**Kick-off: folding pocket camera quadcopter set**

We are to make a folding pocket camera quadcopter for beginners. It is sold as a set with two changeable batteries, a charging dock, a two-stick controller and a phone holder. The customer imports toys for a national retail chain and reopens our price every January. Plan for 100,000 sets a year at a factory cost of no more than €17 a set, with room to come down later.

What the set must do:

- Fly for 6 minutes on one battery at 3.7 V nominal, hold its height by itself, and send a live picture to the owner's phone.
- The aircraft weighs no more than 35 g and fits within 110 mm square with its propellers turning.
- Aircraft and controller travel as one object with the propellers protected, within 160 x 95 x 55 mm. The phone holder may come off.
- The flight battery changes in seconds without tools and can't go in the wrong way round.
- Both batteries charge together from a USB port (5 V, 500 mA) within 2 hours. The owner must also be able to top up the aircraft away from any socket.
- The controller runs on AAA cells (IEC R03), which the chain sells. They may be reached only with a tool.
- The holder takes phones 65 to 75 mm wide and up to 200 g, and its viewing angle adjusts by at least 50°.
- It is used indoors and in still air outdoors, up to 35 °C.
- Crashes are normal use. After a 1 m drop onto a wooden floor the aircraft must still fly.

Layout, materials, processes and suppliers are open. Show me which choices serve the cost aim.

The designer's answer:

**One thing to carry**

The aircraft may fill 110 mm in flight, but aircraft and controller together must travel in 160 x 95 x 55 mm. My rotors stand at ±27.5 mm and the propellers are 42 mm across, so the swept square is 55 + 42 = 97 mm. Rigid, that doesn't go into a 95 mm controller. A separate case would be another moulding, and a second object to carry. So the arms fold and the aircraft lives in a bay in the controller, under a clear lid.

The arms can fold in mirrored pairs or all in the same sense. The pivots are 33 mm apart and each arm is 15.5 mm long. In a mirrored pair the two pod centres would end 2 mm apart, and the pods are 8 mm across. If all four turn 120° anticlockwise, each pod gets one side of the body to itself, which I hollow to receive it. All four corners then use the same arm, so one arm mould and one cover mould serve the set. That helps the cost aim.

Folded, the frame is 49 mm square. With the blades laid about 10° off the sides, so that neighbouring tips clear each other, it needs about 54 mm, and the bay is 54.4 mm. The owner has to line up the blades before the lid will shut.

**Lift and minutes**

I add up 30 g: motors 7.2, battery 10, boards 4, and arms, shells, camera and propellers the rest. A geared motor would turn a larger propeller more efficiently, but adds a pinion, a gear and a shaft with bearings at each corner. I press the propeller straight onto a 6 x 15 mm coreless motor. A 55 mm propeller would use up the 110 mm, but it would touch its neighbour.

I estimate 12 g of thrust a rotor at 26,000 rpm, 0.5 mN m and 0.85 A. The motor then needs 0.85 A x 1.6 Ω + 1.85 V of back-EMF = 3.2 V, which leaves 0.5 V for sag in the cell and wiring. Four rotors lift 48 g, or 1.6 times the weight. Stall torque is 1.5 mN m, three times what full thrust takes. The shaft runs in the motor's own sintered sleeves.

Hovering takes about 2.14 A for the four motors, and the electronics take 0.3 A. A 220 mAh cell would save 2 g and draw 2.3 A in all, but gives only 0.22 / 2.3 x 60 = 5.7 minutes. So I use 280 mAh: 0.28 / 2.44 x 60 = 6.9 minutes. That cell is 8.3 mm thick instead of 6.5. With room to swell it makes the cassette 2 mm deeper, and the feet are 2 mm longer and the lid 2 mm higher to suit. Full thrust from a fresh cell draws about 4.6 A, under the cell's 25 C limit of 7 A and close to the contacts' 5 A. That leaves 8% on an estimate, so I have to measure the current; if it is over 5 A, firmware must cap the thrust or the contacts must be stronger.

**Four pivots that stay put**

Each arm's root ring is trapped between an ear of the lower body and one of the top shell, with 0.1 mm of play above and below. It turns on a 3.6 mm post in a 3.8 mm bore. A 1.4 mm screw runs up each post, so the four screws that make the pivots also close the body.

Thrust is parallel to the pivot and can't fold the arm; motor reaction can. A curved leaf, moulded into the lower body, drops past a 0.5 mm tooth on the ring. At 3 N/mm, a 45° flank and friction of 0.2, the arm lets go at 0.5 x 3 x 1.5 x 4.3 = 10 mN m, over six times the stall torque. The folded tooth is steeper, 75°, because unfolding levers the leaf outward.

A skirt of the top shell stops the open arm. A knock toward folding just folds the arm. A knock the other way lands on that 0.9 mm skirt, which I expect to yield at about 20 N on the pod.

Arms and covers are PA6 for toughness and the shells are ABS. The propellers are PP and the feet TPE. At this volume all are injection moulded, so the shapes carry 0.5 to 1° of draft and nearly even walls, 0.9 to 1.0 mm in the body. The arm splits lengthwise, so that the motor goes in from below and its leads lie in a channel.

**Boards in a 33 mm body**

The 25 mm flight board and the 17 mm video module would need 42 mm side by side. I stack them on a four-way header. The module gives off 1 W, which two gap pads lead into the flight board's copper, and vents in the belly and rim let out. In flight I expect about 55 °C. Standing still it could near 85 °C, so the processor switches the video off at 60 °C when the motors are stopped. A barometer under open-cell foam holds the height. The two wire antennas lie on opposite sides of the shell, clear of the gap between the boards.

**A battery for small hands**

A loose cell on a plug is cheaper, but children pull on the wires. I put the pouch in a welded ABS cassette with four hooks. They rise through slots in the belly and slide 3.5 mm forward, and a tongue in the belly clicks behind a bar and holds them there with 6 to 7 N. The rear hooks are 3.8 mm long and the front windows 3.3 mm, so the cassette goes on one way only. Three spring contacts carry plus, temperature and minus.

The dock repeats the slots in two bays. Each bay has its own 215 mA charger; two draw 430 mA, and the rest of the board brings the dock to about 450 mA of the port's 500. For a top-up away from a socket, a lead in the controller's bay gives 100 mA from its AAA cells: 280 / 100 = 2.8 hours.

**A controller built round a hole**

Cells under the bay would add about 11 mm to the thickness of the middle. The space under the sticks is free, so two cells lie on each side there, with the board wrapped round the bay above them. The shells are 1.6 mm ABS. The lid is polycarbonate, because it must be clear and its catch has to flex. Sticks are bought two-axis modules. Each cell door has a toe at one end and a screw at the other.

The phone holder slides into a slot under the bay and clicks. It pulls out at about 5 N, and phone and holder hanging from it pull 2.3 N. The jaw spring gives 4.9 N on a 65 mm phone. For the tilt, 2 N at 56 mm is 0.11 N m. A thumb screw puts 100 N on two rubber washers: 2 x 0.6 x 100 N x 3.6 mm = 0.43 N m.

**Putting it together, and getting back in**

The flight board goes into the lower body, then the camera. Each arm arrives with motor, cover and foot, drops onto its post and plugs in. The leads enter beside the pivot with a wave of slack, so folding doesn't pull them. The video module plugs on, the top closes, four screws go in from below, and the propellers are pressed on last. To replace a broken arm, those four screws come out, the video module lifts off its header, and one plug is pulled.

**Against the memo**

- 6 minutes: not yet shown. The rated 280 mAh gives 6.9 with video running and about 7.7 with it off, but 6 minutes take 244 mAh of it at nearly 9 C, and the cell may sag to the protection board's cut-off before that. The hover current is still to be measured, and so is the cell's capacity at that current; 6 minutes allow 2.8 A in all.
- Height hold and live picture: to be tested. The picture stops if the aircraft stands switched on too long.
- 35 g: met at about 30 g, added up and not yet weighed.
- 110 mm square: met, 97 mm.
- Carried as one, 160 x 95 x 55: met, 145 x 85 x 48 over the stick tips.
- Battery change, one way only: met.
- Both batteries in 2 hours from 500 mA: to be tested. 280 mAh at 215 mA is 1.3 hours, plus the final taper.
- Top-up away from a socket: met, in 2.8 hours plus the final taper, but not while stowed. The folded rear left pod covers the charging socket, so that arm must be out.
- AAA cells behind a tool: met.
- Phones 65 to 75 mm, 200 g: met; the jaws take 58 to 85. The owner has to hold the cradle while opening the jaw, because the spring reaches 7 N at 75 mm and the stem's snap lets go at about 5 N.
- 50° of tilt: met, 60°.
- 35 °C: to be tested, with the video module's heat as the concern.
- 1 m drop: missed. A hard landing on one pod, against its open stop, can dent the skirt. 30 g falling 1 m carry 0.29 J, which 20 N would need 15 mm to stop, so the skirt must be thicker or ribbed at the open stops before the drop test and before release; by how much, and whether post and arm then bear the knock, has to be worked out. The model doesn't have this change yet: it still has the 0.9 mm skirt.
- €17: not costed, so neither the limit nor the room below it is shown. Parts, moulds and assembly must be priced before release. The single arm design, direct drive, bought stick modules and screws shared by body and pivots serve it.

design.py (build123d, millimetres) builds the pieces and their assembly, and ends with product, the parts list, where each made piece names the folder of its shop programs. Its other words: bodies: what moves as one, the first standing still; joins: how the copies of a body hold; joints: a tree, each at 0 in the pose drawn; after: joints that move first; holds_by: the pair that keeps a setting, or hand, or load; stops: copies that meet at the end of a range; followers: pushed along until they touch; springs: their two ends; cables: drawn only; order: each copy with the way it comes from, and how far; show: about six seconds of the product at work; bends: pressed aside as the other moves; limbs: a latch, tab or flap that bends as part of its piece; yearly: how many are made in a year; spec: the ratings, loads, sizes and flows of such a product; drives: what moves each axis; tools: tool points with their payload; balances: it walks, flies, swims or balances. Part 1 of 3:

FILE: design.py
"""Folding pocket camera quadcopter with its battery cassettes, charging dock, two-stick controller and phone holder."""
from functools import cache
from math import cos, hypot, radians, sin, tan

from build123d import *


# ---- Aircraft: nose toward -y, feet on z = 0 ----
WALL, ROOF = 0.9, 1.0
PIVOT, ARM = 16.5, 15.5  # pivots at (+-PIVOT, +-PIVOT); pivot to rotor
FOLD, POSE = 120, 77
BLADE_POSE = (24, 4, 2, 16)  # each propeller against its arm: rear right, rear left, front left, front right
BELLY, CHINE, SEAM, CROWN = 12.8, 14.6, 17.2, 24.7
FLOOR = BELLY + WALL
CHINE_INSET = 1.8
WAIST, WAIST_HALF, FLARE = 14.2, 3.5, (11.8, -16.3)  # each side is hollowed for a folded pod
CROWN_HALF = 7.6
SPAR_END, VALLEY_END, SHOULDER_SLOPE = (11.2, -15, 21.4), (0, -11.5, 20.3), 0.4  # the front facets
NOSE_HALF, NOSE_FRONT, NOSE_TOP, CHIN_HALF = 3.5, 14.9, 20.7, 5.3
PORT_HALF, PORT_FRONT, PORT_TOP, PORT_STEP = 5.0, 15.0, 21.9, 18.6  # the block round switch and charging socket
PORT_WINDOW, SWITCH_WINDOW, PORT_SILL = 2.25, 3.2, 14.9  # a fingernail gets behind the slider at both ends of its throw
LAMPS, LAMP_WINDOW, LAMP_SILL, LAMP_LINTEL = [(-7.4, -11.4), (-7.9, 11.4)], 2.0, 12.6, 15.2  # they shine out through the chine, past the cassette's ends
VENT_X, VENT, VENT_PITCH = 12.6, (1.2, 2.0), 3.2  # across from the port, so that air passes the boards
ROOF_VENT_H = 1.0  # in the top shell's rear and right rim
EAR_D, EAR_TOP, CAP_TOP = 9.7, 14.3, 22.3
CAP_DISH_D, CAP_DISH = 8.3, 0.3
ARM_W, ARM_LOW, ARM_TOP, END_PLAY = 4.8, 14.4, 20.4, 0.1
RING_D, RING_PLAY = 7.6, 0.15
POST_D, POST_JOINT, POST_PLAY = 3.6, 16.2, 0.2
STOP_REACH = 4.4  # along the folded arm to the end of its stop
OPEN_STOP, STOP_ROOT = 318, 0.5  # degrees from radial; the faces are radial, so that a knock runs along the skirt and doesn't bend it
LEAF_IN, LEAF_T, LEAF_LOW, LEAF_SPAN = 4.95, 1.1, 14.9, (218, 322)  # the detent leaf, in degrees from radial
NOSE_ANGLE, DETENT_R, NOSE_FLAT, DETENT_LEAD = 314, 0.7, 0.35, 11.5  # at the open stop the nose is still 0.1 up a tooth's flank
DETENT, DETENT_CREST, DETENT_FLANK = 0.5, 0.3, 45  # the leaf gives 3 N a mm; an open arm lets go at 10 to 15 mN m
FOLDED_LEAD, FOLDED_FLANK = 9.2, 75  # unfolding levers the leaf outward, so this flank is steep; a folded arm lets go at about 12 mN m
LEAD_SLIT, LEAD_SLIT_H, LEAD_GATE = (62, 208), 1.6, (182, 204)
POD_D, POD_TOP, POD_LOW, POD_TAPER, POD_END_D = 8.0, 25.9, 6.6, 1.2, 6.8
WINDOW_W, WINDOW_LOW, PRONG_BORE = 3.0, 21.4, 4.6
DUCT_W, DUCT_REACH = 1.4, 4.5  # the lead duct on the pod's inner side
LOOP_W, LOOP_GAP, LOOP_T, LOOP_LOW, LOOP_TOP = 5.0, 3.0, 0.6, 15.0, 20.3
BARB_TOP, BARB = 19.1, 0.45
FOOT_D, FOOT_TIP_D = 6.2, 3.4
PEG_D, PEG_L, PEG_GRIP = 2.8, 2.8, 0.3  # the foot is stretched over its peg
MOTOR_D, MOTOR_L, MOTOR_TOP, SHAFT_D, SHAFT_TOP = 6, 15, 25.1, 0.8, 30.4  # 0615 coreless motor
MOTOR_LOW, MOTOR_GRIP = MOTOR_TOP - MOTOR_L, 0.08  # the grip takes the torque; prongs and cover hold the can's ends
HUB_D, HUB_LOW, HUB_TOP, HUB_BORE, HUB_VENT = 3.8, 26.3, 31, 0.75, 0.5
BLADE_Z, CAMBER = 29.2, 0.04
BLADE_T, BLADE_EDGE = 0.9, 0.55
BLADE = [  # radius, leading edge, trailing edge, pitch angle
    (0.8, 1.3, -1.3, 40), (2.6, 1.9, -2.0, 36), (4.6, 2.4, -2.6, 31), (7.0, 2.8, -3.1, 25), (9.6, 3.1, -3.6, 21),
    (12.2, 3.3, -3.8, 18), (14.6, 3.3, -3.8, 15), (16.7, 3.1, -3.5, 14), (18.4, 2.7, -3.0, 13),
    (19.7, 2.1, -2.3, 12), (20.6, 1.3, -1.4, 11), (21.0, 0.5, -0.5, 11)]
LENS_D, LENS_GLASS_D, LENS_FRONT, CAMERA_W, CAMERA_L, BEZEL_D = 4.4, 3.2, 16.1, 5.0, 3.4, 6.4

# ---- Aircraft, inside ----
BOARD_HALF, BOARD_T, BOARD_Z, BOARD_CORNER = 12.5, 0.8, 16.6, 1.0
BOARD_TOP = BOARD_Z + BOARD_T
CAMERA_NOTCH, PORT_TAB, TAB_FLARE = (3.6, -9.4), (4.7, -13.9), 0.65
BOARD_SCREWS, BOARD_REST, GUIDE_X = [(5.3, -7.0), (-5.3, 10.2)], (11.3, 11.3), 6.0
SMALL_SCREW, SMALL_PILOT, SMALL_CLEAR, SMALL_HEAD = 1.4, 1.1, 1.6, 3.0
PIVOT_SCREW_L, WAFER_HEAD = 7, (2.5, 0.5)
SMALL_SEAT = BELLY + WAFER_HEAD[1] + 0.1
LEAD_SOCKET = (9.6, -8.0)  # JST ACH, 1.2 pitch
ACH_PITCH, ACH_L, ACH_H = 1.2, 4.3, 1.4
CHARGE_SOCKET_X, CHARGE_SOCKET, CHARGE_WINGS = -14.1, (4.2, 4.25, 3.4), 7.65  # Molex PicoBlade 53261-0271, 1.25 pitch
SWITCH_X, SWITCH, SWITCH_THROW, SWITCH_LEVER = -12.0, (2.6, 6.7, 1.4), 1.5, 2.5  # MSK-12C02 with the long lever, which stands 0.8 proud of the shell
BAROMETER, BAROMETER_CASE, BAROMETER_FOAM, PAD_CORNER = (1.0, 8.6), (2.5, 2, 0.95), (5, 4.5, 1.5), 1
VIDEO, VIDEO_X, VIDEO_SHIELD, VIDEO_TAPE = (17, 17, 0.8), 1.0, (11, 11, 1.4), (8, 8, 3)
VIDEO_SOCKET, HEADER_PITCH, HEADER_WAYS, HEADER_PIN, HEADER_H = (7.9, -2.2), 1.27, 4, 0.4, 2.1  # the module is stacked on the flight board
VIDEO_Z = BOARD_TOP + HEADER_H
HEAT_PAD, HEAT_PADS = (5, 6, 2.5), [(7.0, 3.9), (-4.9, 2.6)]  # either side of the inertial sensor
LEAD_D, ANTENNA_PAD = 0.5, (-10.8, -6.0)  # 32 AWG
LATCH_ROOT, LATCH_W, LATCH_SLIT = -5.2, 8, 1.0  # the tongue in the belly that holds the cassette at home
LATCH_Y, LATCH, LATCH_CREST, LATCH_NOSE_W = 4.1, 0.6, 0.3, 4
LATCH_FLANK, LATCH_LEAD, LATCH_PRELOAD = 60, 35, 0.08  # lets go at about 6 N, which is 60 g on the cassette

# ---- Battery cassette, as it hangs under the aircraft ----
PACK_W, PACK_L, PACK_LOW, PACK_SEAM, PACK_TOP, PACK_CORNER = 22, 27, 1.3, 5.7, 12.6, 1.0
PACK_WALL, PACK_FLOOR = 1.05, PACK_LOW + 1.2
PACK_SLOTS, PACK_SLOT, PACK_LABEL, PACK_DOTS, PACK_ARROW, MARK = (-8.0, 5.0), (13.5, 1.4), (13.5, 8.0, -1.5), 8.4, (2.2, 7.2, 9.6), 0.15
HOOKS = [(-7.7, 3.0), (3.7, 3.8)]  # place and length; the rear ones don't pass the front windows, so the cassette goes on one way only
HOOK_X, HOOK_LIP, PACK_TRAVEL, SLOT_PLAY = 9.85, 1.1, 3.5, 0.15
RUNNER_X, RUNNER_Y, HOOK_PLAY = (6.4, 7.6), (-12, 8.5), 0.05  # two runners bear on the belly, so that the cassette neither tips nor rises
LATCH_BAR = 1.5  # the latch's nose clicks over it
CONTACT_Y, CONTACT_PITCH, CONTACT_BLOCK, CONTACT_W, CONTACT_T = 10.0, 2.2, (7.0, 4.0, 3.7), 1.6, 0.1
PAD_WINDOW, PAD_Z, TERMINAL = (6.6, 2.8), PACK_TOP - PACK_WALL, (1.6, 2.2, 0.9)
CONTACT_PRELOAD = 0.55  # 0.6 N a leaf with the cassette hanging on its hooks
CELL, CELL_Y, CELL_TERRACE, CELL_TAB = (19.4, 17.8, 8.3), -2.4, (17, 5.5, 2), (1.8, 3.6, 0.1)
CELL_PAD, CELL_PAD_Y = (14, 4, 1.0), 9.4  # under the terrace only, so that the pouch is free to swell
GUARD_BOARD, GUARD_Y, CELL_TABS_X = (19.6, 5.0, 0.8), 9.85, 7.6

# ---- Charging dock ----
DOCK_W, DOCK_L, DOCK_CORNER, DOCK_WALL = 62, 43, 7, 1.4
DOCK_SEAM, DOCK_EAVE, DOCK_FLOOR, DOCK_TOP = 4.2, 9.3, 9.5, 14.3
DOCK_PLATEAU = (25.2, -5.0, 19.6)  # half width, front and back of the flat top
DOCK_BAY_X, DOCK_BAY_W, DOCK_BAY_BACK = 12.5, 22.6, 17.3
DOCK_PACK_Y = DOCK_BAY_BACK - 0.2 - PACK_L / 2
DOCK_VENT, DOCK_VENT_Y, DOCK_VENT_PITCH = (1.0, 4.4), -15.2, 2.3
DOCK_SCREWS, DOCK_SEAT = [(x, y) for x in (-26.6, 26.6) for y in (-11, 11)], 2.6
DOCK_BOARD, DOCK_BOARD_TOP = (58, 39.6, 1.0), DOCK_FLOOR - (BOARD_Z - BELLY)
USB, USB_TAB = (7.5, 5.0, 2.5), (4.9, DOCK_L / 2 - 0.4)  # USB Micro-B receptacle
SCREW, PILOT, CLEAR, HEAD, BOSS_D, WELL_D = 2.2, 1.7, 2.4, 4.6, 4.6, 7.2

# ---- Controller, lying on its back: z = 0 is the back ----
SKIN, DRAFT = 1.6, 1.0
GRIP_SEAM, GRIP_STEP, GRIP_FACE, GRIP_WING = 16, 27, 30, 31.5
SEAM_GROOVE = 0.3
GRIP_QUARTER = [(72.5, 9), (63.7, 16.6), (65.8, 22.3), (61.7, 28.2), (59.6, 28.6), (60.5, 32.7), (54, 40), (26.3, 42.5), (22.3, 38.8)]
GRIP_PEAK = 41.2
WING_EDGE = [(80, 5), (48.5, 27.5), (28.9, 22.3)]
STEP_EDGE = [(21.6, 47), (30.3, 33), (44, 32.8), (53.1, 28.2), (70, 29.2), (70, 47)]
BAY, BAY_Y, BAY_CORNER, BAY_FLOOR = 54.4, 4.4, 4.6, 5
SOCKET_BORE, SOCKET_H = 5.6, 2.5
LEAD_HOLE, LEAD_PAD, CHARGE_LEAD_D = (-24.5, 24), (-31.7, 24), 1.8
LEAD_GRIP, LEAD_RETURN_X, LEAD_TURN_Y = (-32.7, 17), -29.9, -12  # a loop between bay and cell well pays out 40 more
GRIP_ANTENNA_PAD = (32.3, 19.5)
STICK_X, STICK_Z, STICK_TILT = 48.2, 25.5, 25
DOME_R, DOME_WALL, DOME_PLAY, DOME_SKIRT = 14.3, 1.2, 0.4, 75
BEZEL_TOP, OPENING, OPENING_CORNER = 35.8, 22.4, 7.5
STEM_D, STEM_TOP, TIP_D, TIP_TOP, TIP_TEETH = 5.6, 43.5, 12, 48, 12
LEVER_D, LEVER_FLATS, LEVER_TOP = 4, 3, 37.5
WING_KEYS = [(sx * x, sy * y, 90 - sx * (90 - sy * angle)) for sx in (-1, 1) for sy in (1, -1) for x, y, angle in [(49.6, 21, 10), (38, 18.7, 190)]]
FACE_KEYS, POWER_KEY = [(7, -31, 180), (19.2, -31, 0)], (-14, -31)
KEY_R, KEY_CORNER, KEY_H, KEY_FLANGE, KEY_RIM, KEY_PLAY, KEY_TRAVEL, POWER_D = 4.3, 0.9, 5.0, 1.05, 0.6, 0.2, 0.25, 10.4
KEY_GAP = 0.35  # over each flange, so that the shell never holds a switch down
KEY_SQUARE, KEY_GRIP, KEY_SOCKET, KEY_HUB_D = 2.4, 0.04, (-0.6, 1.0), 5.2  # each key is pressed onto its switch's square head, which centres and clocks it
LID, LID_T, LID_TOP = 57, 1.3, 38.5
NAIL_LIP, NAIL_LIP_X, NAIL_LIP_Z, SIDE_LIP_HALF = 1.2, (6.5, 12), 33, 3
HINGE_Y, HINGE_Z, KNUCKLE_D, LID_SWING = 36, 31.3, 4.4, 100
LUG_X, BARREL_X, HINGE_PIN, HINGE_GRIP = (11.4, 16.2), (16.4, 21), (2, 10), 0.03
CATCH_W, CATCH_T, CATCH_GAP, CATCH_ROOT = 9, 1.05, 0.35, 34.9  # the slits beside the catch end at its root, which sets its stiffness
CATCH, CATCH_RAMP, CATCH_LEDGE, CATCH_LOW, CATCH_SWING = 0.45, 50, 25.5, 22.8, 0.95  # lets go at about 6 N
GRIP_BOARD_Z, GRIP_BOARD_T = 16.9, 1.6
GRIP_BOARD_TOP = GRIP_BOARD_Z + GRIP_BOARD_T
GRIP_BOARD_HALF = [(21, -36.6), (28, -33.5), (53, -33.5), (60.5, -20), (60.5, -15), (69.5, -7.5), (69.5, 7.5), (60.5, 15), (60.5, 20), (53, 32), (30, 32), (30, -21), (25.5, -25.4)]
GRIP_SCREWS, GRIP_SEAT = [(x, y) for x in (-31, 31) for y in (-37.4, 37.4)], 13.4
GRIP_BOARD_SCREWS = [(-64, 0), (64, 0), (-33, -28.5), (33, -28.5), (-34, 28.6), (34, 28.6)]
BUZZER, SOUND_HOLE = (-3.5, -31), 1.5
TACT, TACT_STEM_D = (6, 6, 3.5), 3.5
AAA_D, AAA_L, AAA_X, AAA_PITCH, AAA_Z = 10.3, 44.3, 46, 10.9, 7  # IEC R03
WELL, WELL_TOP = (22.2, 49), 12.6
DOOR_T, DOOR_RIM, DOOR_TAB, DOOR_SLIDE, DOOR_SCREW_Y, TOE_W = 1.4, 1.6, 8, 2, 30.2, 4
STRIP_T, STRIP_W, STRIP_TAIL, STRIP_R = 0.2, 6, 1.5, 0.5
STRIP_FOLD, STRIP_FOLD_Z, STRIP_TIP, STRIP_LEAN, STRIP_RETURN = 1.3, 1.9, 3, 16, 25
STRIP_FOOT, STRIP_SHOULDER = 2, 0.8  # a foot under the board sets the tail outward, clear of the key switches; it widens this far from the tail

# ---- Phone holder: its stem in the controller's frame, the rest about its hinge, with y up the phone ----
TONGUE_HALF, TONGUE_WING, TONGUE_TIP, TONGUE_Z, TONGUE_PLAY = 10, 12.2, 13, (0.1, 3.25), 0.15  # slides into the controller's back, under the bay's floor
FINGER_T, FINGER_L, FINGER_BARB, RAIL_Y = 1.4, 12, 0.6, (16.1, 37.8)  # two fingers click behind the rails' ends; pulls out at about 5 N
NECK_HALF, NECK_Y, NECK_WALL_Y, NECK_RIBS_X, RIB_T = 13, 41.7, (56.5, 59), (-11.4, -3.8, 3.8, 11.4), 1.8
HOLDER_Y, HOLDER_Z, HOLDER_TILT, HOLDER_POSE = 63, 20, 60, 20
HOLDER_BARREL_D, HOLDER_BARREL_HALF, HOLDER_BORE, HOLDER_EAR_X = 10, 17.2, 3.3, (18.5, 21.7)
WASHER_T, KNOB, KNOB_SCREW, NUT, NUT_POCKET = 1.5, (8, 7), (3, 45), (5.5, 2.4), 1.8  # M3; 100 N on the rubber holds four times a phone's 0.11 N m
CRADLE_HALF, CRADLE_Y, CRADLE_LOW, CRADLE_RIM = 13, (12, 73), -5, 4.4
JAW_T, JAW_TOP, JAW_HALF, JAW_PAD, JAW_TRAVEL = 2.4, 17, 19, (34, 9, 1.5), 27  # takes phones 58 to 85 wide
SHANK_HALF, SHANK_LOW, SHANK_PLAY, LUG_Y = 9, 1.9, 0.2, (14, 17)
SPRING_D, SPRING_WIRE, SPRING_COILS, SPRING_FREE, SPRING_Z = 5, 0.5, 34, 72, -0.8  # 3.5 N shut, 9 N open
SPRING_FITTED = CRADLE_Y[1] - SKIN - LUG_Y[1]

# ---- Where the three units stand ----
DOCK_AT = Location((-66, -34, 0), (0, 0, 6))
GRIP_AT = Location((-62, 96, 0), (0, 0, 30))


# ---- Features that the pieces share; each goes into the part being built, at its current locations ----
def polar(r, angle):
    return r * cos(radians(angle)), r * sin(radians(angle))


def turned(point, angle):
    c, s = polar(1, angle)
    return (point[0] * c - point[1] * s, point[0] * s + point[1] * c, *point[2:])


def mirrored(points, sx, sy):
    """An outline's mirror image, still anticlockwise."""
    return [(sx * x, sy * y) for x, y in points][::sx * sy]


def inset(points, by):
    """An anticlockwise outline moved inward, with mitred corners."""
    moved = []
    for a, b, c in zip(points[-1:] + points[:-1], points, points[1:] + points[:1]):
        u, v = (Vector(b) - Vector(a)).normalized(), (Vector(c) - Vector(b)).normalized()
        k = by / (1 + u.dot(v))
        moved.append((b[0] - k * (u.Y + v.Y), b[1] + k * (u.X + v.X)))
    return moved


def lean(z0, z1, draft):
    return abs(z1 - z0) * tan(radians(draft))


def grow(section, z0, z1, shrink, mode):
    """Extrudes section(0) from z0 to z1, or lofts it to section(shrink)."""
    first = Pos(0, 0, z0) * section(0)
    if shrink:
        add(loft([first, Pos(0, 0, z1) * section(shrink)], ruled=True, mode=Mode.PRIVATE), mode=mode)
    else:
        add(extrude(first, z1 - z0, dir=(0, 0, 1), mode=Mode.PRIVATE), mode=mode)


def plate(points, z0, z1, draft=0, corner=0, mode=Mode.ADD):
    """A polygon from z0 to z1; draft narrows it toward z1."""
    def section(by):
        with BuildSketch() as outline:
            Polygon(*inset(list(points), by), align=None)
            if corner:
                fillet(outline.vertices(), max(corner - by, 0.1))
        return outline.sketch
    grow(section, z0, z1, lean(z0, z1, draft), mode)


def block(xs, ys, z0, z1, draft=0, corner=0, mode=Mode.ADD):
    """A box between two x and two y; a single number stands for plus and minus."""
    (x0, x1), (y0, y1) = (sorted(s) if isinstance(s, tuple) else (-s, s) for s in (xs, ys))
    plate([(x0, y0), (x1, y0), (x1, y1), (x0, y1)], z0, z1, draft, corner, mode)


def spun(profile, mode=Mode.ADD):
    """A profile of (radius, z) points, revolved about z."""
    with BuildSketch(Plane.XZ) as section:
        Polygon(*profile, align=None)
    add(revolve(section.sketch.faces(), Axis.Z, mode=Mode.PRIVATE), mode=mode)


def boss(d, z0, z1, draft=0, lead=0, mode=Mode.ADD):
    """A round from z0 to z1; draft narrows it toward z1, and lead chamfers that end."""
    r, way = d / 2 - lean(z0, z1, draft), 1 if z1 > z0 else -1
    spun([(0, z0), (d / 2, z0), *([(r, z1 - way * lead)] if lead else []), (r - lead, z1), (0, z1)], mode)


def hole(d, z0, z1, draft=0, lead=0):
    """A hole from its mouth at z0, which lead chamfers, to z1."""
    r, way = d / 2, 1 if z1 > z0 else -1
    spun([(0, z0), (r + lead, z0), *([(r, z0 + way * lead)] if lead else []), (r - lean(z0, z1, draft), z1), (0, z1)], Mode.SUBTRACT)


def sector(r0, r1, span, z0, z1, mode=Mode.ADD, draft=0):
    """Part of a ring; draft narrows its outside toward z0."""
    with BuildSketch(Plane.XZ.rotated((0, 0, span[0]))) as section:
        Polygon((r0, z0), (r1 - lean(z0, z1, draft), z0), (r1, z1), (r0, z1), align=None)
    add(revolve(section.sketch.faces(), Axis.Z, span[1] - span[0], mode=Mode.PRIVATE), mode=mode)


def across(points, x0, x1, mode=Mode.ADD):
    """A profile of (y, z) points, from x0 to x1."""
    with BuildSketch(Plane.YZ.offset(x0)) as section:
        Polygon(*points, align=None)
    add(extrude(section.sketch, x1 - x0, dir=(1, 0, 0), mode=Mode.PRIVATE), mode=mode)


def ribbon(path, thickness):
    """The outline of a strip along a line of points."""
    ends = [tuple(2 * Vector(a) - Vector(b))[:2] for a, b in (path[:2], path[:-3:-1])]
    left, right = (inset([ends[0], *path, ends[1]], side * thickness / 2)[1:-1] for side in (1, -1))
    return left + right[::-1]


def facet(a, b, c):
    """The plane through three points, facing up."""
    normal = (Vector(b) - Vector(a)).cross(Vector(c) - Vector(a))
    return Plane(origin=a, z_dir=normal if normal.Z > 0 else -normal)


CUT = Mode.SUBTRACT
QUARTERS = [Rot(0, 0, 90 * k) for k in range(4)]
HALVES = QUARTERS[::2]
PIVOTS = [turn * Location((PIVOT, PIVOT, 0), (0, 0, 45)) for turn in QUARTERS]  # x points outward
LENS_AXIS = Location((0, 0, SEAM), (90, 0, 0))  # z points forward


# ---- Aircraft body ----
def folded_flank(reach):
    """A point on the front left arm's inner flank when it is folded."""
    x, y = turned((reach, ARM_W / 2), 225 + FOLD)
    return x - PIVOT, y - PIVOT


BODY = [turned(p, 90 * k) for k in range(4) for p in
        [(-PIVOT, -PIVOT), folded_flank(STOP_REACH), (-WAIST_HALF, -WAIST), (WAIST_HALF, -WAIST), FLARE]]


def arm_swing(ring_r, z0, z1, draft=0):
    """Clears an arm's ring and its swing; the two straight edges are the flanks of the open and the folded arm."""
    boss(2 * ring_r, z0, z1, draft, mode=CUT)
    reach = EAR_D / 2 + 2
    plate([(0, 0), (0, -ARM_W / 2), (reach, -ARM_W / 2), polar(reach + 3, FOLD / 2), turned((reach, ARM_W / 2), FOLD), turned((0, ARM_W / 2), FOLD)], z0, z1, draft, mode=CUT)


def stop_shoulder(r, top, mode=Mode.ADD):
    """The arm's shoulder that meets the skirt's end, out to r. Its chamfer leaves the skirt a gusset at its root."""
    outline = [(0, 0), polar(r, OPEN_STOP), polar(r, OPEN_STOP + 20), polar(r, OPEN_STOP + 40)]
    plate(outline, SEAM, top - STOP_ROOT, mode=mode)
    plate(outline, top - STOP_ROOT, top, draft=45, mode=mode)


def canopy(skin):
    """The faceted top, or with skin the room under it."""
    corner, (x, y, z) = (0, -CROWN_HALF, CROWN), SPAR_END
    shoulder = Vector(VALLEY_END) + Vector(0, -1, -SHOULDER_SLOPE)
    with BuildPart() as scoop:
        block(20, (-22, 0), SEAM, CROWN + 2)
        for plane in facet(corner, VALLEY_END, (x, y, z)), facet(corner, VALLEY_END, (-x, y, z)), facet(VALLEY_END, shoulder, shoulder + Vector(1, 0, 0)):
            split(bisect_by=plane.offset(-skin), keep=Keep.TOP)
    with BuildPart() as top:
        plate(inset(BODY, skin), SEAM - skin, CROWN - skin, draft=DRAFT / 2)
        for k in range(4):
            split(bisect_by=facet(*(turned(p, 90 * k) for p in (corner, (CROWN_HALF, 0, CROWN), SPAR_END))).offset(-skin), keep=Keep.BOTTOM)
        with Locations(*QUARTERS):
            add(scoop.part, mode=CUT)
        block(NOSE_HALF - 0.9 * skin, (0.9 * skin - NOSE_FRONT, -CROWN_HALF), SEAM - skin, NOSE_TOP - 0.9 * skin, draft=DRAFT / 2)
        block((skin - PORT_FRONT, -CROWN_HALF), PORT_HALF - skin, SEAM - skin, PORT_TOP - skin, draft=DRAFT / 2)
        block((skin - PORT_FRONT, -CROWN_HALF), PORT_HALF + WALL - skin, SEAM - skin, PORT_STEP - skin, draft=DRAFT / 2)
    return top.part


@cache
def hull(skin):
    """The lower body's outside, or with skin the room in it."""
    low, knee = BELLY + skin, CHINE + 0.4 * skin
    with BuildPart() as tray:
        plate(inset(BODY, skin), knee, SEAM + skin)
        grow(lambda by: Face(Wire.make_polygon(inset(BODY, skin + by))), knee, low, CHINE_INSET * (knee - low) / (CHINE - BELLY), Mode.ADD)
        block(CHIN_HALF - skin, (skin - NOSE_FRONT, -CROWN_HALF), SEAM + skin, low, draft=DRAFT / 2)
        block((skin - PORT_FRONT, -CROWN_HALF), PORT_HALF + WALL - skin, SEAM + skin, low, draft=DRAFT / 2)
    return tray.part


def hook_slots(z0, z1):
    """The four L-shaped slots that take a cassette's hooks, and the window for the contacts."""
    outer = HOOK_X + PACK_WALL + SLOT_PLAY
    for side in (-1, 1):
        for y, length in HOOKS:
            end = y + PACK_TRAVEL + length / 2 + SLOT_PLAY
            block((side * (HOOK_X - SLOT_PLAY), side * outer), (y - length / 2, end), z1, z0, DRAFT / 2, mode=CUT)
            block((side * (HOOK_X - HOOK_LIP - SLOT_PLAY), side * outer), (end - length - 2 * SLOT_PLAY, end), z1, z0, DRAFT / 2, mode=CUT)
    with Locations((0, CONTACT_Y)):
        block(CONTACT_BLOCK[0] / 2 + SLOT_PLAY, CONTACT_BLOCK[1] / 2 + SLOT_PLAY, z1, z0, DRAFT / 2, mode=CUT)


@cache
def top_shell_form():
    with BuildPart() as form:
        add(canopy(0))
        with Locations(*PIVOTS):
            boss(EAR_D, SEAM, CAP_TOP, draft=DRAFT / 2, lead=0.2)
            hole(CAP_DISH_D, CAP_TOP, CAP_TOP - CAP_DISH, draft=30)
    return form.part


@cache
def make_top_shell():
    under_cap = ARM_TOP + END_PLAY
    with BuildPart() as room:
        add(canopy(ROOF))
        with Locations(*PIVOTS):
            boss(EAR_D + 0.6, CAP_TOP, SEAM - ROOF, draft=DRAFT / 2, mode=CUT)
    with BuildPart() as shell:
        add(top_shell_form())
        add(room.part, mode=CUT)
        with Locations(*PIVOTS):
            arm_swing(RING_D / 2 + RING_PLAY, SEAM, under_cap, DRAFT / 2)
            stop_shoulder(EAR_D / 2 + 1, under_cap, CUT)
            sector(POST_D / 2, EAR_D / 2 + 0.4, LEAD_GATE, SEAM, SEAM + LEAD_SLIT_H, CUT)  # the leads' way in
            boss(POST_D, under_cap, POST_JOINT, draft=DRAFT / 2, lead=0.3)
            hole(SMALL_PILOT, POST_JOINT, under_cap + 0.5, lead=0.1)
        with Locations(LENS_AXIS):
            hole(LENS_D + 0.1, NOSE_FRONT + 1, NOSE_FRONT - WALL - 0.5)
        block((-PORT_FRONT - 1, WALL + 0.5 - PORT_FRONT), PORT_WINDOW, SEAM, PORT_TOP - ROOF, draft=DRAFT / 2, mode=CUT)
        with Locations(*QUARTERS[:2]):
            with GridLocations(1, VENT_PITCH, 1, 3):
                block((BOARD_HALF, PIVOT), VENT[1] / 2, SEAM, SEAM + ROOF_VENT_H, DRAFT, mode=CUT)
    return shell.part


def nose_notch(top):
    """Under each detent's nose, for the mould."""
    with Locations(*[pivot * Rot(0, 0, NOSE_ANGLE) for pivot in PIVOTS]):
        block((RING_D / 2 - 0.1, EAR_D), (-DETENT_R - 0.1, NOSE_FLAT + 0.1), BELLY, top, DRAFT / 2, mode=CUT)


def lamp_windows():
    for x, y in LAMPS:
        out = 1 if y > 0 else -1
        block((x - LAMP_WINDOW / 2, x + LAMP_WINDOW / 2), (out * LAMP_SILL, out * (PIVOT + 1)), BELLY, LAMP_LINTEL, DRAFT, mode=CUT)


def latch_nose(z):
    """The front and the back of the latch's nose at height z."""
    rise = z - (PACK_TOP - LATCH)
    return LATCH_Y - rise / tan(radians(LATCH_FLANK)), LATCH_Y + LATCH_CREST + rise / tan(radians(LATCH_LEAD))


LATCH_TIP = latch_nose(BELLY)[1] + 0.1


@cache
def make_lower_body():
    pocket = RING_D / 2 + DETENT + 0.2
    nose_at = RING_D / 2 + DETENT_R
    camera_back = NOSE_FRONT - WALL - CAMERA_L
    with BuildPart() as guide:
        across([(-BOARD_HALF, FLOOR), (-BOARD_HALF, SEAM + 0.2), (-BOARD_HALF - 0.4, SEAM + 0.7), (-13.3, SEAM + 0.7), (-13.6, SEAM + 0.3), (-13.6, SEAM), (-14.3, SEAM), (-14.3, CHINE), (-13.3, FLOOR)], GUIDE_X - 1, GUIDE_X + 1)
        block((GUIDE_X - 0.6, GUIDE_X + 0.6), (-16, -BOARD_HALF - 0.08), FLOOR, SEAM + 1, DRAFT / 2, mode=Mode.INTERSECT)
    with BuildPart() as body:
        add(hull(0))
        add(hull(WALL), mode=CUT)
        with Locations(*PIVOTS):
            arm_swing(pocket, EAR_TOP, SEAM)
            boss(EAR_D, EAR_TOP, BELLY, DRAFT, lead=0.2)
            boss(POST_D, EAR_TOP, POST_JOINT, lead=0.3)
            hole(SMALL_HEAD, BELLY, SMALL_SEAT)
            hole(SMALL_CLEAR, SMALL_SEAT, POST_JOINT)
            sector(LEAF_IN, LEAF_IN + LEAF_T, LEAF_SPAN, LEAF_LOW, SEAM, draft=DRAFT)
            with Locations(Rot(0, 0, NOSE_ANGLE)):  # the leaf's nose
                block((nose_at, LEAF_IN + LEAF_T / 2), (-DETENT_R, 0), LEAF_LOW, SEAM - END_PLAY)
                block((RING_D / 2, LEAF_IN + LEAF_T / 2), (0, NOSE_FLAT), LEAF_LOW, SEAM - END_PLAY)  # square toward the folded tooth
                with Locations((nose_at, 0)):
                    sector(0, DETENT_R, (180, 270), LEAF_LOW, SEAM - END_PLAY)
        nose_notch(EAR_TOP)
        hook_slots(BELLY, CHINE)
        with Locations(*BOARD_SCREWS):
            boss(SMALL_HEAD, FLOOR, BOARD_Z, DRAFT)
            hole(SMALL_PILOT, BOARD_Z, BELLY, DRAFT / 2, lead=0.1)
        with Locations(*QUARTERS):  # rests under the board, and ribs that locate board and top shell
            with Locations(BOARD_REST):
                boss(2 * WALL, FLOOR, BOARD_Z, DRAFT)
            add(guide.part)
        block(0.6, (WALL / 2 - NOSE_FRONT, -camera_back), FLOOR, SEAM - CAMERA_W / 2, DRAFT)  # the camera's cradle
        block(CAMERA_W / 2, (-camera_back, 1.1 - camera_back), FLOOR, BOARD_Z, DRAFT / 2)
        with Locations(LENS_AXIS):
            hole(LENS_D + 0.1, NOSE_FRONT + 1, NOSE_FRONT - WALL - 0.05)
        block((-PORT_FRONT - 1, WALL + 0.05 - PORT_FRONT), SWITCH_WINDOW, PORT_SILL, SEAM, mode=CUT)
        lamp_windows()
        half, out, end = LATCH_W / 2, LATCH_W / 2 + LATCH_SLIT, LATCH_TIP + LATCH_SLIT  # the battery's latch
        slit = [(half, LATCH_TIP), (half, LATCH_ROOT), (out, LATCH_ROOT), (out, end)]
        plate(slit + mirrored(slit, -1, 1), FLOOR, BELLY, DRAFT, corner=0.45, mode=CUT)
        foot, crest = ([(y, z) for y in latch_nose(z)] for z in (BELLY, PACK_TOP - LATCH))
        across(crest + foot[::-1], -LATCH_NOSE_W / 2, LATCH_NOSE_W / 2)
        with Locations((VENT_X, 0)):
            with GridLocations(1, VENT_PITCH, 1, 3):
                block(VENT[0] / 2, VENT[1] / 2, BOARD_Z, BELLY, DRAFT, corner=0.4, mode=CUT)
    return body.part


# ---- Arms: the pivot is the origin, the pod lies along x ----
def arm_channel(z0, z1):
    """The room for the leads in the ring and along the arm."""
    boss(RING_D - 2 * WALL, z0, z1, mode=CUT)
    block((0, ARM - POD_D / 2), ARM_W / 2 - WALL, z0, z1, mode=CUT)


@cache
def arm_form():
    with BuildPart() as form:
        boss(RING_D, SEAM, ARM_TOP, draft=DRAFT / 2)
        block((0, ARM), ARM_W / 2, SEAM, ARM_TOP, draft=DRAFT / 2)
        stop_shoulder(EAR_D / 2, ARM_TOP)
        hole(POST_D + POST_PLAY, ARM_TOP, ARM_TOP - WALL, lead=0.2)
        with Locations((ARM, 0)):
            boss(POD_D, SEAM, POD_TOP, draft=DRAFT / 2, lead=0.3)
            block((0, POD_D / 2 + 0.05 + BARB), LOOP_GAP / 2 - 0.15, SEAM, BARB_TOP)
            hole(PRONG_BORE, POD_TOP, MOTOR_TOP)
            with BuildSketch(Plane.YZ, mode=Mode.PRIVATE) as window:
                with Locations((0, WINDOW_LOW)):
                    Trapezoid(WINDOW_W, POD_TOP - WINDOW_LOW + 1, 90 + DRAFT, align=(Align.CENTER, Align.MIN))
                fillet(window.vertices().group_by(Axis.Y)[0], 1.0)
            with Locations(*QUARTERS):  # four windows leave four hooked prongs
                add(extrude(window.sketch, POD_D, mode=Mode.PRIVATE), mode=CUT)
    return form.part


@cache
def make_arm():
    with BuildPart() as arm:
        add(arm_form())
        with Locations((ARM, 0)):
            hole(MOTOR_D - MOTOR_GRIP, SEAM, MOTOR_TOP, lead=0.25)
        arm_channel(SEAM, ARM_TOP - WALL)
        sector(POST_D / 2, RING_D, LEAD_SLIT, SEAM, SEAM + LEAD_SLIT_H, CUT)
    return arm.part


@cache
def arm_cover_form():
    root, crest = RING_D / 2 - 0.2, RING_D / 2 + DETENT
    base = lambda flank: DETENT_CREST / 2 + (crest - root) / tan(radians(flank))
    with BuildPart() as form:
        boss(RING_D, SEAM, ARM_LOW)
        block((0, ARM), ARM_W / 2, SEAM, ARM_LOW)
        for angle, flank in (NOSE_ANGLE - DETENT_LEAD, DETENT_FLANK), (NOSE_ANGLE - FOLD + FOLDED_LEAD, FOLDED_FLANK):  # the open and the folded detent
            with Locations(Rot(0, 0, angle)):
                plate([(root, -base(flank)), (crest, -DETENT_CREST / 2), (crest, DETENT_CREST / 2), (root, base(DETENT_FLANK))], SEAM, ARM_LOW)
        hole(POST_D + POST_PLAY, ARM_LOW, ARM_LOW + WALL, lead=0.2)
        with Locations((ARM, 0)):
            spun([(0, SEAM), (POD_D / 2, SEAM), (POD_D / 2 - 0.1, POD_LOW + POD_TAPER), (POD_END_D / 2, POD_LOW), (0, POD_LOW)])
            block((-DUCT_REACH - 0.8, 0), DUCT_W / 2 + 0.85, ARM_LOW, POD_LOW, draft=DRAFT / 2)
            boss(PEG_D, POD_LOW, POD_LOW - PEG_L, lead=0.3)
    return form.part


@cache
def make_arm_cover():
    bore, cup_floor, loop_in = MOTOR_D / 2 + 0.1, POD_LOW + WALL, POD_D / 2 + 0.05
    with BuildPart() as cover:
        add(arm_cover_form())
        arm_channel(SEAM, ARM_LOW + WALL)
        with Locations((ARM, 0)):
            for side in (-1, 1):  # the loop that hooks over the arm's barb: two legs and a bar with a lead-in
                leg = (side * LOOP_GAP / 2, side * LOOP_W / 2)
                block((MOTOR_D / 2 - 0.1, loop_in + LOOP_T), leg, LOOP_LOW, LOOP_LOW + WALL)
                block((loop_in, loop_in + LOOP_T), leg, LOOP_LOW, BARB_TOP + 0.05)
            with Locations(Rot(0, 0, -90)):
                across([(loop_in, BARB_TOP + 0.05), (loop_in + LOOP_T, BARB_TOP + 0.05), (loop_in + LOOP_T, LOOP_TOP), (loop_in + LOOP_T - 0.2, LOOP_TOP), (loop_in, LOOP_TOP - 0.7)], -LOOP_W / 2, LOOP_W / 2)
            spun([(0, SEAM), (bore + 0.25, SEAM), (bore + 0.07, SEAM - 0.3), (bore, MOTOR_LOW), (bore - 0.5, MOTOR_LOW), (bore - 0.5, cup_floor), (0, cup_floor)], CUT)
            block((-DUCT_REACH, 0), DUCT_W / 2 + 0.08, SEAM, cup_floor, draft=DRAFT / 2, mode=CUT)
        for side in (-1, 1):  # tongues that locate the arm
            y = ARM_W / 2 - WALL
            block((5.5, 8.5), (side * (y - 0.7), side * (y + 0.1)), ARM_LOW + WALL, SEAM)
            block((5.5, 8.5), (side * (y - 0.7), side * (y - 0.05)), SEAM, SEAM + 0.9)
    return cover.part


@cache
def make_foot():
    with BuildPart() as foot:
        spun([(0, 0), (FOOT_TIP_D / 2, 0), (FOOT_D / 2, POD_LOW), (0, POD_LOW)])
        fillet(foot.edges().filter_by(GeomType.CIRCLE).sort_by(Axis.Z)[0], 0.8)
        hole(PEG_D - PEG_GRIP, POD_LOW, POD_LOW - PEG_L - 0.1, lead=0.3)
    return foot.part


def blade_line(lead, trail, pitch):
    """Leading edge, crown and trailing edge of a blade section's mean line, as (y, z)."""
    slope = tan(radians(pitch))
    middle = (lead + trail) / 2
    return [(-lead, BLADE_Z + lead * slope), (-middle, BLADE_Z + middle * slope + CAMBER * (lead - trail)), (-trail, BLADE_Z + trail * slope)]


@cache
def make_propeller_a():
    """Turns clockwise, seen from above."""
    with BuildPart() as prop:
        for radius, *row in BLADE:
            line = blade_line(*row)
            thick = min(BLADE_T, BLADE_EDGE + 0.2 * (row[0] - row[1])) / cos(radians(row[2]))
            upper, lower = ([(y, z + side * t / 2) for (y, z), t in zip(line, (BLADE_EDGE, thick, BLADE_EDGE))] for side in (1, -1))
            with BuildSketch(Plane.YZ.offset(radius)):
                with BuildLine():
                    Spline(*upper)
                    Line(upper[2], lower[2])
                    Spline(*lower[::-1])
                    Line(lower[0], upper[0])
                make_face()
        blade = loft()
        add(blade.rotate(Axis.Z, 180))
        spun([(0, HUB_LOW), (HUB_D / 2 - 0.05, HUB_LOW), (HUB_D / 2, BLADE_Z), (HUB_D / 2 - 0.02, HUB_TOP - 0.3), (HUB_D / 2 - 0.4, HUB_TOP), (0, HUB_TOP)])
        hole(HUB_BORE, HUB_LOW, SHAFT_TOP, lead=0.3)  # its floor stops on the shaft's end
        hole(HUB_VENT, HUB_TOP, SHAFT_TOP, lead=0.2)
    return prop.part


@cache
def make_propeller_b():
    return mirror(make_propeller_a(), about=Plane.XZ)


@cache
def make_camera_bezel():
    with BuildPart() as bezel:
        boss(BEZEL_D, 0, LENS_FRONT - NOSE_FRONT, lead=0.3)
        hole(LENS_D + 0.06, 0, LENS_FRONT - NOSE_FRONT, lead=0.15)
    return bezel.part


def board_blank(points, thickness, corner, holes, d):
    with BuildPart() as board:
        plate(points, 0, thickness, corner=corner)
        if holes:
            with Locations(*holes):
                hole(d, 0, thickness)
    return board.part


FLIGHT_OUTLINE = [(-BOARD_HALF, -BOARD_HALF), (-CAMERA_NOTCH[0], -BOARD_HALF), (-CAMERA_NOTCH[0], CAMERA_NOTCH[1]), CAMERA_NOTCH, (CAMERA_NOTCH[0], -BOARD_HALF),
                  (BOARD_HALF, -BOARD_HALF), (BOARD_HALF, BOARD_HALF), (-BOARD_HALF, BOARD_HALF),
                  (-BOARD_HALF, PORT_TAB[0] + TAB_FLARE), (PORT_TAB[1], PORT_TAB[0]), (PORT_TAB[1], -PORT_TAB[0]), (-BOARD_HALF, -PORT_TAB[0] - TAB_FLARE)]


@cache
def make_flight_board():
    return board_blank(FLIGHT_OUTLINE, BOARD_T, BOARD_CORNER, BOARD_SCREWS, SMALL_CLEAR)


def pad(size):
    with BuildPart() as foam:
        block(size[0] / 2, size[1] / 2, 0, size[2], corner=PAD_CORNER)
    return foam.part


@cache
def make_barometer_foam():
    """Open-celled. It is stuck under the video module's edge, which presses it dry onto the sensor and its port."""
    return pad(BAROMETER_FOAM)


@cache
def make_video_tape():
    """Stuck under the roof; it presses the video module down onto its socket and heat pads."""
    return pad(VIDEO_TAPE)


# ---- Battery cassette ----
def pack_half(rim, face, floor):
    """One half of the cassette, from the seam to its closed face."""
    block(PACK_W / 2, PACK_L / 2, rim, face, draft=DRAFT / 2, corner=PACK_CORNER)
    block(PACK_W / 2 - PACK_WALL, PACK_L / 2 - PACK_WALL, rim, floor, draft=DRAFT / 2, corner=0.3, mode=CUT)


def pack_windows():
    """One for the contacts, and two for the latch's nose: where the cassette goes on, and at home.."""
    with Locations((0, CONTACT_Y)):
        block(PAD_WINDOW[0] / 2, PAD_WINDOW[1] / 2, PAD_Z, PACK_TOP, draft=-30, mode=CUT)
    front, back = latch_nose(PACK_TOP)
    home = latch_nose(PACK_TOP - LATCH_PRELOAD)[0]
    for ys in (front - PACK_TRAVEL - 0.3, home - LATCH_BAR), (home, back + 0.3):
        block(LATCH_NOSE_W / 2 + 0.3, ys, PACK_TOP, PAD_Z, DRAFT, mode=CUT)


def pack_marks():
    """The label's recess, the two dimples beside it, and the arrow that shows which way the cassette comes off."""
    half, tail, tip = PACK_ARROW
    plate([(-half, tail), (half, tail), (0, tip)], PACK_LOW, PACK_LOW + MARK, mode=CUT)
    with Locations((0, PACK_LABEL[2])):
        block(PACK_LABEL[0] / 2, PACK_LABEL[1] / 2, PACK_LOW, PACK_LOW + MARK, corner=0.8, mode=CUT)
        with Locations((-PACK_DOTS, 0), (PACK_DOTS, 0)):
            hole(1.1, PACK_LOW, PACK_LOW + MARK)


@cache
def make_battery_case():
    low = FLOOR + HOOK_PLAY
    top = low + PACK_WALL
    with BuildPart() as case:
        pack_half(PACK_SEAM, PACK_TOP, PAD_Z)
        for side in (-1, 1):  # hooks, each over a window for the mould
            for y, length in HOOKS:
                front, back = y - length / 2, y + length / 2
                lip = [(front, low + 0.25), (front + 0.8, low), (back, low), (back, top), (front, top)]  # its ramp draws the cassette up
                block((side * HOOK_X, side * (HOOK_X + PACK_WALL)), (front, back), PAD_Z, top)
                across(lip, *sorted((side * (HOOK_X - HOOK_LIP), side * HOOK_X)))
                block((side * (HOOK_X - HOOK_LIP), side * HOOK_X), (front, back), PAD_Z, PACK_TOP, mode=CUT)
            block(tuple(side * x for x in RUNNER_X), RUNNER_Y, PACK_TOP, BELLY - HOOK_PLAY, draft=45)
        pack_windows()
        edge = GUARD_Y - GUARD_BOARD[1] / 2 - 0.1
        start, track = CONTACT_Y - PACK_TRAVEL, PAD_Z + TERMINAL[2] - CONTACT_PRELOAD - 0.05  # the leaves' track, just below their crests, so that only the terminals bend them
        across([(start - 1.4, PACK_TOP), (start - 0.5, track), (edge + 0.2, track), (edge + 0.2, PAD_Z - 0.1), (CONTACT_Y, PAD_Z - 0.1), (CONTACT_Y, PACK_TOP)],
               0.1 - PAD_WINDOW[0] / 2, PAD_WINDOW[0] / 2 - 0.1, CUT)
        block(6, (edge - 0.7, edge), PAD_Z - 0.4, PAD_Z)  # locates the protection board
    return case.part


@cache
def make_battery_cover():
    x, y = PACK_W / 2 - PACK_WALL - 0.1, PACK_L / 2 - PACK_WALL - 0.1
    with BuildPart() as cover:
        pack_half(PACK_SEAM, PACK_LOW, PACK_FLOOR)
        with Locations(*[(0, y) for y in PACK_SLOTS]):
            block(PACK_SLOT[0] / 2, PACK_SLOT[1] / 2, PACK_LOW, PACK_FLOOR, corner=PACK_SLOT[1] / 2 - 0.05, mode=CUT)
        pack_marks()
        for side in (-1, 1):  # posts locate the case and hold the protection board up
            block((side * (x - 1.2), side * (x + 0.4)), (y - 3.5, y + 0.4), PACK_FLOOR, PACK_SEAM)
            block((side * (x - 1.2), side * x), (y - 3.5, y), PACK_SEAM, PAD_Z - GUARD_BOARD[2], draft=DRAFT / 2)
        block(5, (-y - 0.4, 1 - y), PACK_FLOOR, PACK_SEAM)  # a tongue at the other end
        block(5, (-y, 1 - y), PACK_SEAM, PACK_SEAM + 1.2)
    return cover.part


@cache
def make_protection_board():
    w, length, thickness = GUARD_BOARD
    return board_blank([(-w / 2, -length / 2), (w / 2, -length / 2), (w / 2, length / 2), (-w / 2, length / 2)], thickness, 0.5, [], 0)


@cache
def make_cell_pad():
    return pad(CELL_PAD)


# ---- Charging dock ----
DOCK_BAYS = [Location((side * DOCK_BAY_X, DOCK_PACK_Y, DOCK_FLOOR + BELLY), (180, 0, 0)) for side in (-1, 1)]  # the aircraft's belly, upside down
DOCK_BOARD_Z = DOCK_BOARD_TOP - DOCK_BOARD[2]
USB_Y = DOCK_L / 2 - USB[1] / 2


@cache
def dock_hood(skin):
    """The dock's bevelled top with its two bays, or with skin the room under it."""
    half, front, back = DOCK_PLATEAU
    x, y = DOCK_W / 2, DOCK_L / 2
    with BuildPart() as hood:
        block(x - skin, y - skin, DOCK_SEAM - skin, DOCK_TOP - skin, draft=DRAFT, corner=DOCK_CORNER - skin)
        slopes = [facet((0, front, DOCK_TOP), (1, front, DOCK_TOP), (0, -y, DOCK_EAVE)), facet((0, back, DOCK_TOP), (1, back, DOCK_TOP), (0, y, DOCK_TOP - 1.6))]
        for side in (-1, 1):
            slopes.append(facet((side * half, 0, DOCK_TOP), (side * half, 1, DOCK_TOP), (side * x, 0, DOCK_EAVE + 0.8)))
        for plane in slopes:
            split(bisect_by=plane.offset(-skin), keep=Keep.BOTTOM)
        with Locations((-DOCK_BAY_X, 0), (DOCK_BAY_X, 0)):
            block(DOCK_BAY_W / 2 + skin, (-y - 2, DOCK_BAY_BACK + skin), DOCK_FLOOR - (WALL if skin else 0), DOCK_TOP + 1, draft=-DRAFT, corner=0.6 + skin, mode=CUT)
    return hood.part


def bay_chamfers():
    with Locations((-DOCK_BAY_X, 0), (DOCK_BAY_X, 0)):
        block(DOCK_BAY_W / 2, (-DOCK_L / 2, DOCK_BAY_BACK), DOCK_TOP - 0.6, DOCK_TOP + 0.1, draft=-45, corner=0.6, mode=CUT)


def screw_seats(places, seat):
    """Wells in a back shell, down which the screws' heads go."""
    with Locations(*places):
        hole(HEAD + 0.2, 0, seat, draft=DRAFT / 2, lead=0.3)

@cache
def make_dock_top():
    with BuildPart() as top:
        add(dock_hood(0))
        add(dock_hood(DOCK_WALL), mode=CUT)
        with Locations(*DOCK_BAYS):
            hook_slots(BELLY, FLOOR + 0.5)
        with Locations((-DOCK_BAY_X, DOCK_VENT_Y), (DOCK_BAY_X, DOCK_VENT_Y)):
            with GridLocations(DOCK_VENT_PITCH, 1, 3, 1):
                block(DOCK_VENT[0] / 2, DOCK_VENT[1] / 2, DOCK_FLOOR - WALL - 0.5, DOCK_FLOOR, corner=0.4, mode=CUT)
        with Locations(*DOCK_SCREWS):
            boss(BOSS_D - 0.2, DOCK_TOP, DOCK_BOARD_TOP, draft=DRAFT / 2)
            hole(PILOT, DOCK_BOARD_TOP, DOCK_FLOOR + 1.6, DRAFT / 2, lead=0.2)
        add(dock_hood(0), mode=Mode.INTERSECT)
        bay_chamfers()
        for half, z in (USB[0] / 2 + 0.25, USB[2]), (USB_TAB[0] + 0.2, 0):  # notches for the inlet and its tab of board
            block(half, (DOCK_L / 2 - 2, DOCK_L), DOCK_SEAM, DOCK_BOARD_TOP + z + 0.15, draft=DRAFT, mode=CUT)
    return top.part


@cache
def make_dock_base():
    x, y = DOCK_W / 2, DOCK_L / 2
    with BuildPart() as base:
        block(x, y, DOCK_SEAM, 0, draft=DRAFT, corner=DOCK_CORNER)
        chamfer(base.edges().group_by(Axis.Z)[0], 0.5)
        chamfer(base.edges().group_by(Axis.Z)[-1], 0.25)
        block(x - DOCK_WALL, y - DOCK_WALL, DOCK_SEAM, DOCK_WALL, draft=DRAFT, corner=DOCK_CORNER - DOCK_WALL, mode=CUT)
        with Locations(*DOCK_SCREWS):
            boss(WELL_D, 1, DOCK_SEAM - 0.1, draft=DRAFT / 2)
            boss(BOSS_D, DOCK_SEAM - 0.1, DOCK_BOARD_Z)
            hole(CLEAR, 0, DOCK_BOARD_Z)
        screw_seats(DOCK_SCREWS, DOCK_SEAT)
        for turn, reach in zip(QUARTERS, (x, y, x, y)):  # ribs that locate the top and bear the board
            with Locations(turn * Pos(reach - DOCK_WALL, 0)):
                block((-2.5, -0.1), 0.6, DOCK_WALL, DOCK_BOARD_Z, DRAFT / 2)
                block((-1, 0.3), 0.55, DOCK_WALL, DOCK_SEAM, DRAFT / 2)
        block(USB_TAB[0], (y - DOCK_WALL + 0.1, y - 0.3), DOCK_SEAM, DOCK_BOARD_Z, DRAFT)  # fills the notch and bears the inlet
    return base.part


@cache
def make_charger_board():
    w, length, thickness = DOCK_BOARD
    x, y, c = w / 2, length / 2, DOCK_CORNER / 2
    half = [(x - c, -y), (x, c - y), (x, y - c), (x - c, y), (USB_TAB[0], y), USB_TAB]
    return board_blank(half + mirrored(half, -1, 1), thickness, 0.6, DOCK_SCREWS, CLEAR)


# ---- Controller ----
GRIP = GRIP_QUARTER + [(0, GRIP_PEAK)] + mirrored(GRIP_QUARTER, -1, 1) + mirrored(GRIP_QUARTER, -1, -1) + [(0, -GRIP_PEAK)] + mirrored(GRIP_QUARTER, 1, -1)
GRIP_BOARD = GRIP_BOARD_HALF + mirrored(GRIP_BOARD_HALF, -1, 1)
STICKS = [Location((side * STICK_X, 0, 0)) for side in (-1, 1)]
WELLS = [Location((side * AAA_X, 0, 0)) for side in (-1, 1)]
KEY_LOW = GRIP_WING - SKIN - KEY_GAP - KEY_FLANGE
FACE_KEY_LOW = GRIP_FACE - SKIN - KEY_GAP - KEY_FLANGE
LUG_POCKET = HINGE_Z - KNUCKLE_D / 2 - 0.2
HINGE_AXIS = Location((0, HINGE_Y, HINGE_Z), (0, 90, 0))  # z points along +x
LID_FRONT = BAY_Y - LID / 2
CATCH_CREST = CATCH_LEDGE - 0.05 - CATCH / tan(radians(CATCH_RAMP))
FOLDED_FEET = [(p * Rot(0, 0, FOLD) * Pos(ARM, 0, 0)).position for p in PIVOTS]


def triangle(grown):
    return inset([polar(KEY_R, 120 * k) for k in range(3)], -grown)


def ball(r, z, mode=Mode.ADD):
    add(Pos(0, 0, z) * Solid.make_sphere(r), mode=mode)


@cache
def deck(skin):
    """The controller's stepped front, or with skin the room behind it."""
    upper = mirrored(WING_EDGE, -1, 1)[::-1]
    with BuildPart() as front:
        plate(inset(GRIP, skin), GRIP_SEAM, GRIP_WING - skin, draft=DRAFT)
        half = WING_EDGE[::-1] + [(80, 50), (-80, 50)] + upper
        plate(inset(half + [turned(p, 180) for p in half], -skin), GRIP_FACE - skin, GRIP_WING + 1, mode=CUT)
        for sx in (-1, 1):
            for sy in (-1, 1):
                plate(inset(mirrored(STEP_EDGE, sx, sy), -skin), GRIP_STEP - skin, GRIP_WING + 1, mode=CUT)
    return front.part


@cache
def bezel(skin):
    """The raised ring round a stick, or with skin the room for its dome."""
    with BuildPart() as ring:
        ball(DOME_R + DOME_PLAY + SKIN - skin, STICK_Z)
        block(20, 20, GRIP_WING - SKIN - skin, BEZEL_TOP + skin, mode=Mode.INTERSECT)
    return ring.part


def bay(grown, z0, z1, mode=Mode.ADD):
    with Locations((0, BAY_Y)):
        block(BAY / 2 + grown, BAY / 2 + grown, z0, z1, draft=DRAFT / 2, corner=BAY_CORNER + grown, mode=mode)


def bay_recesses():
    """The bay, the notch for the lid's catch and the pockets for its lugs."""
    bay(0, GRIP_FACE, BAY_FLOOR, CUT)
    ledge, inside = LID_FRONT - CATCH_GAP, BAY_Y - BAY / 2 + 1  # over the ledge the notch opens, as the barb swings out on its way up
    across([(inside, CATCH_LOW - 0.4), (inside, GRIP_FACE), (ledge - CATCH_SWING, GRIP_FACE), (ledge - CATCH_SWING, CATCH_LEDGE + 2.4), (ledge, CATCH_LEDGE + 1.1), (ledge, CATCH_LEDGE), (ledge + 0.03, CATCH_LOW - 0.4)],
           -CATCH_W / 2 - 1, CATCH_W / 2 + 1, CUT)
    for side in (-1, 1):
        block((side * (LUG_X[0] - 0.2), side * BARREL_X[0]), (HINGE_Y - 2.4, HINGE_Y + 2.4), LUG_POCKET, GRIP_FACE, mode=CUT)


def pin_hole(d, xs):
    """Along the lid's hinge, drawn out toward the side."""
    with Locations(HINGE_AXIS):
        for side in (-1, 1):
            hole(d, side * xs[1], side * xs[0], lead=0.2)


@cache
def make_controller_front():
    with BuildPart() as front:
        add(deck(0))
        add(deck(SKIN), mode=CUT)
        with Locations(*STICKS):
            add(bezel(0))
            add(bezel(SKIN), mode=CUT)
            block(OPENING / 2, OPENING / 2, GRIP_FACE, BEZEL_TOP + 1, corner=OPENING_CORNER, mode=CUT)
        bay(SKIN, GRIP_FACE - 0.5, BAY_FLOOR - SKIN)
        block(CATCH_W / 2 + 1 + SKIN, (LID_FRONT - CATCH_GAP - CATCH_SWING - 1.2, LID_FRONT), GRIP_FACE - 0.5, CATCH_LEDGE, DRAFT)  # the ledge that the lid's catch hooks under
        for side in (-1, 1):  # the lid's hinge barrels, and floors under its lugs
            barrel = tuple(side * x for x in BARREL_X)
            block((side * (LUG_X[0] - 1.4), side * (BARREL_X[0] + 1.2)), (HINGE_Y - 3.4, HINGE_Y + 2.9), LUG_POCKET - 1.2, GRIP_FACE - 1)
            block(barrel, (HINGE_Y - KNUCKLE_D / 2, HINGE_Y + KNUCKLE_D / 2), GRIP_FACE - 0.5, HINGE_Z)
            with Locations(HINGE_AXIS):
                boss(KNUCKLE_D, *barrel)
        bay_recesses()
        pin_hole(HINGE_PIN[0] - HINGE_GRIP, BARREL_X)
        with Locations(*[(p.X, p.Y + BAY_Y) for p in FOLDED_FEET]):  # sockets for the folded aircraft's feet
            boss(SOCKET_BORE + 2, BAY_FLOOR, BAY_FLOOR + SOCKET_H)
            hole(SOCKET_BORE, BAY_FLOOR + SOCKET_H, BAY_FLOOR, lead=0.3)
        with Locations(LEAD_HOLE):  # lets the charging lead in
            block((-6, 3), 2.5, BAY_FLOOR - SKIN, BAY_FLOOR + 5, draft=DRAFT, mode=CUT)
        with Locations(*[Location((x, y, 0), (0, 0, angle)) for x, y, angle in WING_KEYS + FACE_KEYS]):
            plate(triangle(KEY_PLAY), GRIP_STEP, GRIP_WING, corner=KEY_CORNER + KEY_PLAY, mode=CUT)
        with Locations(*[Location((x, y, 0), (0, 0, angle)) for x, y, angle in WING_KEYS[::2]]):  # room for their flanges
            plate(triangle(KEY_RIM + KEY_PLAY), GRIP_STEP, GRIP_WING - SKIN, corner=KEY_CORNER + KEY_RIM + KEY_PLAY, mode=CUT)
        with Locations(POWER_KEY):
            hole(POWER_D + 2 * KEY_PLAY, GRIP_FACE - SKIN, GRIP_FACE, lead=0.3)
        for keys, face in (WING_KEYS, GRIP_WING), (FACE_KEYS, GRIP_FACE):  # lead-ins for the keys
            with Locations(*[Location((x, y, 0), (0, 0, angle)) for x, y, angle in keys]):
                plate(triangle(KEY_PLAY + 0.3), face - SKIN, face - SKIN + 0.35, draft=45, corner=KEY_CORNER + KEY_PLAY + 0.3, mode=CUT)
        for x, y in GRIP_SCREWS:  # webs tie the bosses to the wall
            block((x - 0.7, x + 0.7), (y, y * 1.1), GRIP_STEP - 1, GRIP_SEAM + 0.2, DRAFT / 2)
        with Locations(*GRIP_SCREWS):
            boss(BOSS_D, GRIP_STEP - 1, GRIP_SEAM - 1, draft=DRAFT / 2, lead=0.3)
            hole(PILOT, GRIP_SEAM - 1, GRIP_STEP - 2.5, lead=0.2)
    return front.part


def door_outline(grown, slide=0):
    x, y, tab = WELL[0] / 2 + DOOR_RIM + grown, WELL[1] / 2 + DOOR_RIM + grown, DOOR_TAB / 2 + grown
    end = DOOR_SCREW_Y + 3.2 + grown + slide
    return [(-x, -y), (x, -y), (x, y + slide), (tab, y + slide), (tab, end), (-tab, end), (-tab, y + slide), (-x, y + slide)]
